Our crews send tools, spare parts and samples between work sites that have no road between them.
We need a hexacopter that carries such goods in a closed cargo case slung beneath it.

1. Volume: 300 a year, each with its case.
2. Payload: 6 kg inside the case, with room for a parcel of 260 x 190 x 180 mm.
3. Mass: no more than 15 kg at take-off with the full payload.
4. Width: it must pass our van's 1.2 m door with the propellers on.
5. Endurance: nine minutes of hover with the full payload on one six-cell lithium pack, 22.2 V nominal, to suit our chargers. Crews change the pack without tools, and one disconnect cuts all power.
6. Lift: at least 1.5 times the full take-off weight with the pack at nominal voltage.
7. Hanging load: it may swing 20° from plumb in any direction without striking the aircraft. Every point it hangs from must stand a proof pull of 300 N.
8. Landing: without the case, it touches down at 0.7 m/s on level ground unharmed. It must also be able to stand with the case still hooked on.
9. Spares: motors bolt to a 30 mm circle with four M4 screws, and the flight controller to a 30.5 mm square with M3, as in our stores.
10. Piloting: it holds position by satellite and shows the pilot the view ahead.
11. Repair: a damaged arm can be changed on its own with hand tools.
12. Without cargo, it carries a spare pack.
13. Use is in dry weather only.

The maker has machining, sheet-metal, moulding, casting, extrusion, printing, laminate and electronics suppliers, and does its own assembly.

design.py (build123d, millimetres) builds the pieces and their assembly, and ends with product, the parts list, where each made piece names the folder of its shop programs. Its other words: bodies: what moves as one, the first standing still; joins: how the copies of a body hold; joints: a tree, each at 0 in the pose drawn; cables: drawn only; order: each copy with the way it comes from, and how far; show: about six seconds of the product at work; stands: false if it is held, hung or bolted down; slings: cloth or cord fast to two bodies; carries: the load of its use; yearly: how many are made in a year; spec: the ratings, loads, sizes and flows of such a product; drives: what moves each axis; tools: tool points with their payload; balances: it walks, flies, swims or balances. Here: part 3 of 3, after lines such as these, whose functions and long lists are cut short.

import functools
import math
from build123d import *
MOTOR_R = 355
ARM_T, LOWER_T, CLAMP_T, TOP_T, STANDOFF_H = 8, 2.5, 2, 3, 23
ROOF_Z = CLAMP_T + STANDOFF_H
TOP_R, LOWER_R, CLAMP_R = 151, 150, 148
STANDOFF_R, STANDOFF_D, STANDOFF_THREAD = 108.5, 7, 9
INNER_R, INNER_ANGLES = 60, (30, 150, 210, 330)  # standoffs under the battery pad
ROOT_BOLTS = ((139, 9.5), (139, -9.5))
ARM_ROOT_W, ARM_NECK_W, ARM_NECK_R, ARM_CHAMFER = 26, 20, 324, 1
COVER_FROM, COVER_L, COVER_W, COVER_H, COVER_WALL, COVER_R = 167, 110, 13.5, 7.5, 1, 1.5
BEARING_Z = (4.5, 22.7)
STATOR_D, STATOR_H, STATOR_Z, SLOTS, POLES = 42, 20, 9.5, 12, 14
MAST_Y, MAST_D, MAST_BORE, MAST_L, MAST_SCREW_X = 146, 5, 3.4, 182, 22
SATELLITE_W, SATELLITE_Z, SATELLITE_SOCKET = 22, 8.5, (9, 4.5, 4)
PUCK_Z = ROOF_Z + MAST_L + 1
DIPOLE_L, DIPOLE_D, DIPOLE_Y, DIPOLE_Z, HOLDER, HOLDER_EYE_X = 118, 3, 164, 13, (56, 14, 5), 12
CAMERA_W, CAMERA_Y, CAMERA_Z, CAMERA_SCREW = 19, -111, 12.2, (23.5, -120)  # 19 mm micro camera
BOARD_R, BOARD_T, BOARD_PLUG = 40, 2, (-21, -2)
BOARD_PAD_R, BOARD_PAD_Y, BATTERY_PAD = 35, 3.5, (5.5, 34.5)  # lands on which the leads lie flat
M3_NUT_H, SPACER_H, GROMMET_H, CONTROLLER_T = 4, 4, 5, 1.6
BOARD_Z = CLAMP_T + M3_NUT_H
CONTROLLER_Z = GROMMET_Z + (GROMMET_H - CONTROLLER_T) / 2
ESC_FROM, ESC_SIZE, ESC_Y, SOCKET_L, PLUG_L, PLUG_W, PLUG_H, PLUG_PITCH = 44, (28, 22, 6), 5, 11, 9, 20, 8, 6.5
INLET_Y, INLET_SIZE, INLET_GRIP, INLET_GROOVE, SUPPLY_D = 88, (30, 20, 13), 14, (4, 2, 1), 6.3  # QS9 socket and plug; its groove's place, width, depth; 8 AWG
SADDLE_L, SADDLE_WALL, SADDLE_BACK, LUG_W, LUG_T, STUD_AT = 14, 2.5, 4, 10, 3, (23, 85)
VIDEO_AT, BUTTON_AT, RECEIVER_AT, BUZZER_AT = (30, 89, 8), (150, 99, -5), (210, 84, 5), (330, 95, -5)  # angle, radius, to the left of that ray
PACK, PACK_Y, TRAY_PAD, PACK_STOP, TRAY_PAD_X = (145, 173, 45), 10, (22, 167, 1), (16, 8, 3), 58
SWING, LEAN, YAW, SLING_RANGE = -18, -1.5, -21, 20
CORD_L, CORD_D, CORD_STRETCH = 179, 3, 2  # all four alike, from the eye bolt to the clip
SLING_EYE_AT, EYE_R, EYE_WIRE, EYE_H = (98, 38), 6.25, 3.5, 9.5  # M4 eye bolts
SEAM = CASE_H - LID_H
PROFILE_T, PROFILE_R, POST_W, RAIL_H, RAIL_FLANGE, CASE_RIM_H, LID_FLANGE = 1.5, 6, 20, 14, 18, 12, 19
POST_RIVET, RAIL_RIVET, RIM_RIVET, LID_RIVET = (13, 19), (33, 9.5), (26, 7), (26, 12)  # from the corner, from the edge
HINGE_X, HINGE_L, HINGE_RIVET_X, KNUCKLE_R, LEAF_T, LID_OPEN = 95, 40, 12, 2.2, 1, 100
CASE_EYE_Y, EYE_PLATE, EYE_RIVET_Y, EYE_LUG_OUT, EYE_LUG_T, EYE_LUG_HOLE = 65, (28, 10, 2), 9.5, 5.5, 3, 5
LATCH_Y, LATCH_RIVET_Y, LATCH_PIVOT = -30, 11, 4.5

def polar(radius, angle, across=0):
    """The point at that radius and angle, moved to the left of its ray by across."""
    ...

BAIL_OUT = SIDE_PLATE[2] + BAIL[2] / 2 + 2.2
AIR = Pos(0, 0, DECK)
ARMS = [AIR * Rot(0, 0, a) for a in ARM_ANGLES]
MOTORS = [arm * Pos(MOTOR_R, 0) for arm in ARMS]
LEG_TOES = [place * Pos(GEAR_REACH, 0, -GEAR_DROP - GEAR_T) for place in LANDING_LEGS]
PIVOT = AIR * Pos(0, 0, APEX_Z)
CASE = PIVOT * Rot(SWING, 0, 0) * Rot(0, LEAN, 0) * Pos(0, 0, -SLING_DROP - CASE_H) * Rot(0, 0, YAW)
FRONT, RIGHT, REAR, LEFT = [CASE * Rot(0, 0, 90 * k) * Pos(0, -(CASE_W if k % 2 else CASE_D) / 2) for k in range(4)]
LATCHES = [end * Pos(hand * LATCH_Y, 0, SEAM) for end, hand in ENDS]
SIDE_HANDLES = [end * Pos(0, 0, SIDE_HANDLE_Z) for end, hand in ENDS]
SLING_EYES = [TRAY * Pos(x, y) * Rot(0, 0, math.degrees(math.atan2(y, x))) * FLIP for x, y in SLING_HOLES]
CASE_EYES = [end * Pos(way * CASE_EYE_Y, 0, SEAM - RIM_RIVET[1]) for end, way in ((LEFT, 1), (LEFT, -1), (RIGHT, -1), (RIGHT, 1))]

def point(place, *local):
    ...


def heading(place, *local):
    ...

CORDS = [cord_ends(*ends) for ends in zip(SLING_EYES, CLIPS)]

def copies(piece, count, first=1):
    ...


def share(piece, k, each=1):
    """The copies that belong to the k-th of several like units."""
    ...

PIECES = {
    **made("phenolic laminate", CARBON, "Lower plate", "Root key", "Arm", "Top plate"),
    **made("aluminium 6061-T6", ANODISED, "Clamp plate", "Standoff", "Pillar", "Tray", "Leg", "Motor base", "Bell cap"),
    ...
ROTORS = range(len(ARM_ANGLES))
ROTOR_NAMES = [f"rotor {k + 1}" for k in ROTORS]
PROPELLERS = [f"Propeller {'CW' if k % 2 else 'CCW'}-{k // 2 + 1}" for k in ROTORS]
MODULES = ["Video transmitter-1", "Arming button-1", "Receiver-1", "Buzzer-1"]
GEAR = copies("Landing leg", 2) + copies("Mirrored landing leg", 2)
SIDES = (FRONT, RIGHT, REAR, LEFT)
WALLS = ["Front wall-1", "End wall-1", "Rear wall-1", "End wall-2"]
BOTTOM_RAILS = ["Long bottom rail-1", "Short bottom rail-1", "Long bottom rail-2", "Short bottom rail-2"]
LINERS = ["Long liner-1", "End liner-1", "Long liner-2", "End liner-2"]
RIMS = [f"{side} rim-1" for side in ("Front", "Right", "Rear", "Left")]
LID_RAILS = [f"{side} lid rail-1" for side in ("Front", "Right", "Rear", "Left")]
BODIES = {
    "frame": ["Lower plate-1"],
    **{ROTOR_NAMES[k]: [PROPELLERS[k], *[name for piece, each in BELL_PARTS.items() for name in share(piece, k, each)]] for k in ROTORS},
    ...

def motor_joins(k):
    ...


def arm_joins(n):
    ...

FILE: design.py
# Glue is retaining compound in the motors, epoxy at the mast and the motor sockets, heat-conducting tape under the speed controllers,
# silicone under the capacitors, elastic adhesive in the case, and tape under pads, covers and modules.
JOINS = [
    *[join for k in ROTORS for join in motor_joins(k) + arm_joins(k + 1)],
    *[[name, "Clamp plate-1", "press"] for name in copies("Press nut", 12) + copies("Stud", 2)],
    *[[name, "Clamp plate-1", "glue"] for name in MODULES],
    ["Battery plug-1", "Battery socket-1", "press"], ["Battery pad-1", "Top plate-1", "glue"],
    ["Mast foot-1", "Mast-1", "glue"], ["Puck base-1", "Mast-1", "glue"], ["Satellite module-1", "Puck base-1", "glue"], ["Dipole-1", "Antenna holder-1", "glue"],
    ["Front strap-1", "Top plate-1", "tie"], ["Rear strap-1", "Top plate-1", "tie"],
    *[[name, "Tray-1", "glue"] for name in copies("Tray pad", 2) + copies("Battery stop", 4)],
    *[[foot, leg, "press"] for foot, leg in zip(copies("Landing foot", 4), copies("Leg", 4))],
    *[[foot, leg, "snap"] for foot, leg in zip(copies("Landing leg foot", 4), GEAR)],
    *[[name, "Battery-1", "tie"] for name in copies("Belly strap", 2)],
    *[[clip, eye, "linked"] for clip, eye in zip(copies("Clip", 4), copies("Case eye", 4))],
    *[[name, wall_name, "glue"] for names in (BOTTOM_RAILS, RIMS, LINERS) for name, wall_name in zip(names, WALLS)],
    *[[f"Corner post-{k + 1}", WALLS[k - face], "glue"] for k in range(4) for face in (0, 1)],
    *[[name, "Case floor-1", "glue"] for name in (*BOTTOM_RAILS, "Floor liner-1")], *[[name, "Lid panel-1", "glue"] for name in LID_RAILS],
]


def hinge(name, on, place, at, axis, **more):
    return {"name": name, "type": "hinge", "on": on, "moves": name, "at": point(place, *at), "axis": heading(place, *axis), **more}


JOINTS = [
    *[hinge(ROTOR_NAMES[k], "frame", MOTORS[k], (0, 0, STATOR_Z), (0, 0, -1 if k % 2 else 1)) for k in ROTORS],
    # Four equal cords carry the case. They spread downward, so that it swings about the point where their lines meet.
    {"name": "sling", "type": "ball", "on": "frame", "moves": "case", "at": PIVOT.position, "axis": [0, 0, 1], "slack": True, "holds_by": "load",
     "range": {"tilt": [-SWING - SLING_RANGE, -SWING + SLING_RANGE], "lean": [-LEAN - SLING_RANGE, -LEAN + SLING_RANGE], "turn": [-SLING_RANGE, SLING_RANGE]}},
    # The case is filled and emptied on the ground, with its four clips off; on the sling its lid stays latched.
    hinge("lid", "case", REAR, (0, -KNUCKLE_R, SEAM), (1, 0, 0), range=[0, LID_OPEN], holds_by="hand", after={"right latch": 90, "left latch": 90}),
    *[hinge(f"{side} latch", "case", LATCHES[k], (0, -LATCH_PIVOT, -RIM_RIVET[1]), (1, 0, 0), range=[0, 90], holds_by=[f"Latch base-{k + 1}", f"Latch lever-{k + 1}"])
      for k, side in enumerate(("right", "left"))],
    *[hinge(f"{side} handle", "case", SIDE_HANDLES[k], (0, PROFILE_T - BAIL_OUT, 0), (-1, 0, 0), range=[0, 90], holds_by=[f"Handle plate-{k + 1}", f"Handle bail-{k + 1}"])
      for k, side in enumerate(("right", "left"))],
]

UP, DOWN = [0, 0, 1], [0, 0, -1]


def put(names, way=None, travel=40, **more):
    return {"put": [names] if isinstance(names, str) else names, **({"from": way, "travel": travel} if way else {}), **more}


def motor_steps(k):
    """Each bell is balanced with putty under its cap, to 1 g mm, before it goes onto its base.

    A tube through the empty lower seat backs the upper inner ring, and guides the shaft against the magnets' pull. The lower bearing follows
    under a drift that bears on both its rings, with the base held in its nest and the shaft's upper end on the anvil.
    """
    one = lambda piece: f"{piece}-{k + 1}"
    lower, upper = zip(share("Bearing outer ring", k, 2), share("Bearing inner ring", k, 2))
    return [
        {"group": f"bell {k + 1}", "steps": [put(one("Bell cap")), put(one("Motor shaft"), DOWN), put(share("Drive dowel", k, 2), UP), put(one("Flux ring"), DOWN),
                                            put(share("Magnet", k, POLES), DOWN), put(one("Shim"), DOWN)]},
        {"group": f"motor {k + 1}", "steps": [put(one("Motor base")), put(list(upper), UP), put([one("Stator core"), one("Stator winding")], UP), put(f"@bell {k + 1}", UP),
                                             put(list(lower), DOWN), put(one("Retaining washer"), DOWN), put(one("Retaining screw"), DOWN)]},
        put(f"@motor {k + 1}", UP), put(share("Motor screw", k, 4), DOWN), put(one("Wire cover"), UP), put(one("Arm foot"), DOWN),
        put(one("Motor plug"), heading(ARMS[k], 1, 0, 0), 8),
    ]


def outside(k):
    return heading(SIDES[k % 4], 0, -1, 0)


CASE_UP = heading(CASE, 0, 0, 1)
CASE_STEPS = [
    put("Case floor-1"), *[put(BOTTOM_RAILS[k], -CASE_UP) for k in range(4)], *[put(WALLS[k], CASE_UP) for k in range(4)],
    *[put(f"Corner post-{k + 1}", (outside(k) + outside(k - 1)).normalized()) for k in range(4)], *[put(RIMS[k], CASE_UP) for k in range(4)],
    put(copies("Bottom corner", 4), -CASE_UP), *[put(f"Rim corner-{k + 1}", (outside(k) + outside(k - 1)).normalized()) for k in range(4)],
    *[put(share("Corner rivet", k, 8)[face::2], outside(k - face), 12) for k in range(4) for face in (0, 1)],
    *[step for k in (0, 1) for step in (
        put([f"Handle plate-{k + 1}", f"Handle bail-{k + 1}"], outside(2 * k + 1)), put(share("Backing washer", k + 2, 4), -outside(2 * k + 1), 12),
        put(share("Handle rivet", k, 4), outside(2 * k + 1), 12),
        put(share("Case eye", 1 - k, 2), outside(2 * k + 1)), put(share("Backing washer", 1 - k, 4), -outside(2 * k + 1), 12), put(share("Eye rivet", 1 - k, 4), outside(2 * k + 1), 12),
        put(f"Lid stay-{k + 1}", -outside(2 * k + 1), 12), put(f"Stay rivet-{k + 1}", outside(2 * k + 1), 12))],
    put("Floor liner-1", CASE_UP, 20), *[put(LINERS[k], -outside(k), 12) for k in range(4)],
    {"group": "lid", "steps": [
        put("Lid panel-1"), *[put(name, CASE_UP) for name in LID_RAILS], put(copies("Lid corner", 4), CASE_UP), put("Lid handle-1", CASE_UP),
        put(copies("Backing washer", 10, 17), -CASE_UP, 12), put(copies("Lid rivet", 10), CASE_UP, 12),
        *[step for k in (0, 1) for step in (put(f"Latch keeper-{k + 1}", outside(2 * k + 1)), put(share("Fitting rivet", k + 6, 2), outside(2 * k + 1), 12))]]},
    # The stays' upper rivets are pulled with the lid open
    put("@lid", CASE_UP), *[put([f"Hinge body leaf-{n}", f"Hinge lid leaf-{n}"], outside(2)) for n in (1, 2)],
    put(copies("Fitting rivet", 4) + copies("Fitting rivet", 4, 9), outside(2), 12),
    *[step for k in (0, 1) for step in (put([f"Latch base-{k + 1}", f"Latch lever-{k + 1}"], outside(2 * k + 1)),
                                       put([*share("Fitting rivet", k + 2, 2), f"Fitting rivet-{k + 17}"], outside(2 * k + 1), 12))],
]

ORDER = [
    put("Lower plate-1"), put("Root key-1", UP), *[put(f"Arm-{k + 1}", heading(ARMS[k], 1, 0, 0), 100) for k in ROTORS],
    # The whole power stage is soldered on the bench, from above, and tried there.
    {"group": "stack", "steps": [
        put("Clamp plate-1"), put(copies("Press nut", 12), UP), put(copies("Stud", 2) + copies("Stack screw", 4), DOWN), put(copies("Board nut", 4), UP), put("Power board-1", UP),
        *[put(copies(piece, 6), UP) for piece in ("Speed controller", "Capacitor", "Motor socket")],
        put("Battery socket-1", UP), put("Socket holder-1", UP), put(copies("Holder nut", 2), UP),
        put(copies("Spacer", 4), UP), {"group": "controller", "steps": [put("Flight controller-1"), put(copies("Grommet", 4), UP)]},
        put("@controller", UP), put(copies("Stack nut", 4), UP)]},
    put("@stack", UP), put(copies("Root bolt", 4), DOWN), put(copies("Standoff bolt", 10), DOWN), put(copies("Standoff", 10), UP),
    put(GEAR, DOWN), put(copies("Long root bolt", 8), DOWN), put(copies("Landing leg foot", 4), DOWN),
    put(copies("Pillar bolt", 4), UP), put(copies("Pillar", 4), DOWN),
    *[step for k in ROTORS for step in motor_steps(k)], put(MODULES, UP),
    # The satellite lead's contacts are drawn through the mast, and then latched into their plug.
    {"group": "puck", "steps": [put("Puck base-1"), put("Satellite module-1", UP), put("Puck dome-1", UP), put(copies("Puck screw", 2), DOWN), put("Mast-1", DOWN)]},
    {"group": "roof", "steps": [
        put("Top plate-1"), put("Battery pad-1", UP), put(["Front buckle-1", "Rear buckle-1"], UP), put(["Front strap-1", "Rear strap-1"], in_place="threaded"),
        put("Camera bracket-1", DOWN), put("Mast foot-1", UP), put("Antenna holder-1", DOWN), put(copies("Top screw", 2, 7) + copies("Mast screw", 2), UP),
        put(copies("Bracket nut", 4), DOWN), put("Camera-1", DOWN), put("Camera screw-1", [-1, 0, 0], 8), put("Camera screw-2", [1, 0, 0], 8),
        put("Dipole-1", [1, 0, 0], DIPOLE_L), put("@puck", UP)]},
    put("@roof", UP), put(copies("Top screw", 6) + copies("Countersunk screw", 4), UP),
    {"group": "bay", "steps": [
        put("Tray-1"), put(copies("Tray pad", 2) + copies("Battery stop", 4), UP), put(copies("Sling eye", 4), DOWN), put(copies("Eye nut", 4), UP),
        put(copies("Belly buckle", 2), DOWN), put(copies("Belly strap", 2), in_place="threaded")]},
    put("@bay", DOWN), put(copies("Leg", 4), DOWN), put(copies("Leg screw", 4), DOWN), put(copies("Landing foot", 4), DOWN),
    put(PROPELLERS, UP), put(copies("Propeller nut", 6), UP),
    put("Battery-1", path=[[0, 0, PACK_STOP[2] - TRAY_PAD[2] + 0.2], [0, 2 * PACK[1], 0]]), put("Battery plug-1", [0, 1, 0], 20),
    {"group": "case", "steps": CASE_STEPS}, put("@case", [0, -1, 0], 400), put(copies("Clip", 4), in_place="opened"),
]


def cable(d, colour, place, *way):
    """A lead on the frame, through rows of x, y, z and its direction there."""
    return {"d": d, "finish": f"{colour} rubber", "through": [["frame", point(place, *row[:3]), heading(place, *row[3:])] for row in way]}


PHASE_D, SIGNAL_D = 3.4, 1.2  # 14 AWG; the thickness of flat leads of 28 AWG
ALONG, BACK, AFT, AHEAD = (1, 0, 0), (-1, 0, 0), (0, 1, 0), (0, -1, 0)


def arm_cables(arm):
    """The three phases pass the standoff on one side, so that the arm draws out with them."""
    plug_end, board_top, esc_top = ESC_FROM + ESC_SIZE[0] + SOCKET_L + PLUG_L, BOARD_Z + BOARD_T, CLAMP_T + ESC_SIZE[2]
    lying, in_cover = PHASE_D / 2 + 0.1, COVER_WALL + PHASE_D / 2 + 0.3
    phases = [cable(PHASE_D, "black", arm, (plug_end, ESC_Y + k * PLUG_PITCH, CLAMP_T + PLUG_H / 2, *ALONG), (STANDOFF_R, 9.7 + 4.1 * k, CLAMP_T + PLUG_H / 2, *ALONG),
                    (ROOT_BOLTS[0][0], 3.5 * k, CLAMP_T + lying + 1, *ALONG), (CLAMP_R, 3.5 * k, CLAMP_T + lying + 0.8, *ALONG), (COVER_FROM, 3.5 * k, in_cover, *ALONG),
                    (COVER_FROM + COVER_L, 3.5 * k, in_cover, *ALONG), (ARM_NECK_R - 20, 3.5 * k, lying, *ALONG), (MOTOR_R - 18.5, 3.5 * k, lying + 0.4, *ALONG))
              for k in (-1, 0, 1)]
    supply = [cable(PHASE_D, colour, arm, (BOARD_PAD_R - 2, side * BOARD_PAD_Y, board_top + PHASE_D / 2, *ALONG), (ESC_FROM + 5, ESC_Y + side * BOARD_PAD_Y, esc_top + PHASE_D / 2, *ALONG))
              for side, colour in ((1, "red"), (-1, "black"))]
    signal = cable(SIGNAL_D, "white", arm, (19.8, 0, CONTROLLER_Z + 4.2, *ALONG), (38, ESC_Y - 1, CONTROLLER_Z + 2.5, 1, 0.2, -0.4), (ESC_FROM + 6, ESC_Y, esc_top + SIGNAL_D / 2, 1, 0, -0.5))
    return [*phases, *supply, signal]


def battery_cables(side, colour):
    x, z, on_board, turn_r = side * BATTERY_PAD[0], CLAMP_T + INLET_SIZE[2] / 2, BOARD_Z + BOARD_T + SUPPLY_D / 2, 20
    plug_end = INLET_Y + INLET_SIZE[1] + INLET_GRIP
    return [cable(SUPPLY_D, colour, AIR, (x, BATTERY_PAD[1] - 3, on_board, *AFT), (x, BOARD_R + 10, on_board, *AFT), (x, INLET_Y - LUG_W, z, *AFT), (x, INLET_Y, z, *AFT)),
            cable(SUPPLY_D, colour, AIR, (x, plug_end, z, *AFT), (x, plug_end + turn_r, z - turn_r, *DOWN), (x, plug_end, z - 2 * turn_r, *AHEAD),
                  (x, PACK_Y + PACK[1] / 2, z - 2 * turn_r, *AHEAD))]


def side_cables(spot, half_length, height):
    """Feed and return from the flight controller, past an inner standoff, to a module between two arms."""
    # The module's signal wires run with them
    angle, radius, across = spot
    side = math.copysign(1, across)
    return [cable(SIGNAL_D, colour, AIR * Rot(0, 0, angle), (21.5, side * (y - 1.5), SOCKET_Z, *ALONG), (INNER_R, side * (y + 5), CONTROLLER_Z, 1, 0, -0.3),
                  (radius - half_length, across + side * (y - 0.7), CLAMP_T + height, *ALONG))
            for y, colour in ((0, "red"), (1.4, "black"))]


def service_loop(y, way):
    """A lead's slack, laid in an S under the top plate from y on, so that the roof lifts 120 clear with its leads plugged in."""
    r, reach = 9, 32
    return [(r, y, LOOP_Z, *ALONG), (reach, y, LOOP_Z, *ALONG), (reach + r, y + way * r, LOOP_Z, 0, way, 0), (reach, y + way * 2 * r, LOOP_Z, *BACK),
            (-reach, y + way * 2 * r, LOOP_Z, *BACK), (-reach - r, y + way * 3 * r, LOOP_Z, 0, way, 0), (-reach, y + way * 4 * r, LOOP_Z, *ALONG), (-r, y + way * 4 * r, LOOP_Z, *ALONG)]


SOCKET_Z, LOOP_Z = CONTROLLER_Z + CONTROLLER_T + 2, ROOF_Z - 4.5

# Rails and what they feed:
#   battery, 22.2 V (25.2 full), 116 to 127 A in hover as it sags, held by the flight controller to 300 A for seconds: two 8 AWG leads, QS9 anti-spark plug (the hard disconnect),
#     shunts on the power board. A loaded flight warms it by some 24 K; its protection board cuts only the charging current
#   motor bus, 22.2 V: power board, a 14 AWG pair to each 80 A speed controller, 75 A plug, three 14 AWG leads to each stator (30 A hover, limited to 65 A)
#     The controllers lose 32 W together, which warms them and the clamp plate by some 37 K in a flight
#   5 V 3 A: converter on the power board, six-way lead (with current and voltage sense) to the flight controller, which passes it on
#   flight controller outputs 1 to 6: a signal pair to each speed controller; braking and commutation are electric, so no brake or encoder has a lead
#   its serial ports: receiver (arms and kills the motors from the transmitter, and on a lost link), satellite module with compass (through the mast), video transmitter
#   its other pins: arming button (starts no motor; it allows or blocks all six drives), buzzer with USB socket, camera; a coaxial lead joins receiver and dipole
# The satellite and coaxial leads pass above the battery plug's way out.
CABLES = [
    *[lead for arm_place in ARMS for lead in arm_cables(arm_place)],
    *battery_cables(1, "red"), *battery_cables(-1, "black"),
    cable(SIGNAL_D, "grey", AIR, (BOARD_PLUG[0] - 3, BOARD_PLUG[1], BOARD_Z + BOARD_T + 1, *BACK), (-29, -4, 13, *UP), (-24, -4, SOCKET_Z, *ALONG), (-19.2, -4, SOCKET_Z, *ALONG)),
    *side_cables(VIDEO_AT, 14, 4), *side_cables(BUTTON_AT, 6, 4), *side_cables(RECEIVER_AT, 11, 2.5), *side_cables(BUZZER_AT, 10, 1.2),
    cable(SIGNAL_D, "grey", AIR, (0, -19.2, SOCKET_Z, *AHEAD), *service_loop(-40, -1), (0, CAMERA_Y + 7.5, CAMERA_Z, *AHEAD)),
    cable(2.4, "black", AIR, (0, 19.2, SOCKET_Z, *AFT), *service_loop(40, 1), (0, INLET_Y, LOOP_Z, *AFT), (0, MAST_Y - 30, LOOP_Z, *AFT), (0, MAST_Y - 7.5, ROOF_Z - 7.5, *AFT),
          (0, MAST_Y, ROOF_Z, *UP), (0, MAST_Y, PUCK_Z + SATELLITE_Z - SATELLITE_SOCKET[2], *UP)),
    cable(1.1, "black", AIR, (*polar(RECEIVER_AT[1] + 6, RECEIVER_AT[0], RECEIVER_AT[2]), CLAMP_T + 5, 0, 0.3, 1), (-92, -25, LOOP_Z, *AFT), (-92, 15, LOOP_Z, *AFT),
          (-85, 22, LOOP_Z, *ALONG), (-78, 15, LOOP_Z, *AHEAD), (-78, -38, LOOP_Z, *AHEAD), (-71, -45, LOOP_Z, *ALONG), (-64, -38, LOOP_Z, *AFT), (-64, 40, LOOP_Z, *AFT),
          (-38, 92, LOOP_Z, 0.6, 1, 0), (-6, MAST_Y - 9, ROOF_Z - 7, 0.3, 1, 0), (-3, DIPOLE_Y - DIPOLE_D / 2, DIPOLE_Z, 0, 1, -0.2)),
    # The sling: braided polyester of 2 kN, each CORD_L long between its two sewn loops. The upper is hitched to the eye bolt, and the lower takes the clip.
    *[{"d": CORD_D, "finish": "black fabric", "through": [["frame", upper, (lower - upper).normalized()], ["case", lower, (lower - upper).normalized()]]}
      for upper, lower in CORDS],
]


def flight(turns, tilt, lean, twist, seconds):
    return {"move": {**{name: 360 * turns for name in ROTOR_NAMES}, "sling.tilt": tilt - SWING, "sling.lean": lean - LEAN, "sling.turn": twist}, "seconds": seconds, "steady": True}


product = {
    "name": "Hexacopter with slung cargo case",
    "yearly": 300,
    "pieces": PIECES,
    "bodies": BODIES,
    "joins": JOINS,
    "joints": JOINTS,
    "slings": [[name, "case", "lid"] for name in copies("Lid stay", 2)],
    # Direct drives: rated at the stator's lasting current, peak at the speed controller's limit; the speed is that of all six on a full battery.
    "drives": [{"joint": ROTOR_NAMES[k], "by": [f"Stator core-{k + 1}", f"Flux ring-{k + 1}"], "rated": 0.82, "peak": 1.19, "speed": 8500 * 6} for k in ROTORS],
    "tools": [{"on": "Case floor-1", "at": point(CASE, 0, 0, SEAM / 3), "payload_kg": 6}],
    "balances": True,
    "stands": False,
    "cables": CABLES,
    "order": ORDER,
    "show": [flight(2, 0, 0, 0, 1), flight(5, 10, 0, 0, 1), flight(8, 0, 8, 6, 1), flight(11, -10, 0, 0, 1), flight(14, 0, -6, -6, 1), flight(17, 0, 0, 0, 1)],
    "carries": [{"on": ["Case floor-1"], "newtons": 60}],
    "spec": {"grams": 6500, "volts": 22.2, "watts": 2430, "run_hours": 0.15, "mates": [["Motor base-1", "PCD 30"]],
             "loads": [{"on": "Motor base-1", "newtons": 50, "way": UP, "at": point(MOTORS[0], 0, 0, BEARING_Z[0])},  # a rotor's full thrust
                       {"on": "Landing leg-1", "newtons": 78, "way": UP, "at": LEG_TOES[0].position},  # a hard landing, down to the short legs
                       {"on": "Sling eye-4", "newtons": 300, "way": DOWN, "at": point(SLING_EYES[3], 0, 0, EYE_H + EYE_R)},  # one cord's proof load, at both its ends
                       {"on": "Case eye-4", "newtons": 300, "way": CASE_UP, "at": point(CASE_EYES[3], 0, -EYE_LUG_OUT, EYE_LUG_HOLE / 2)}]},
}
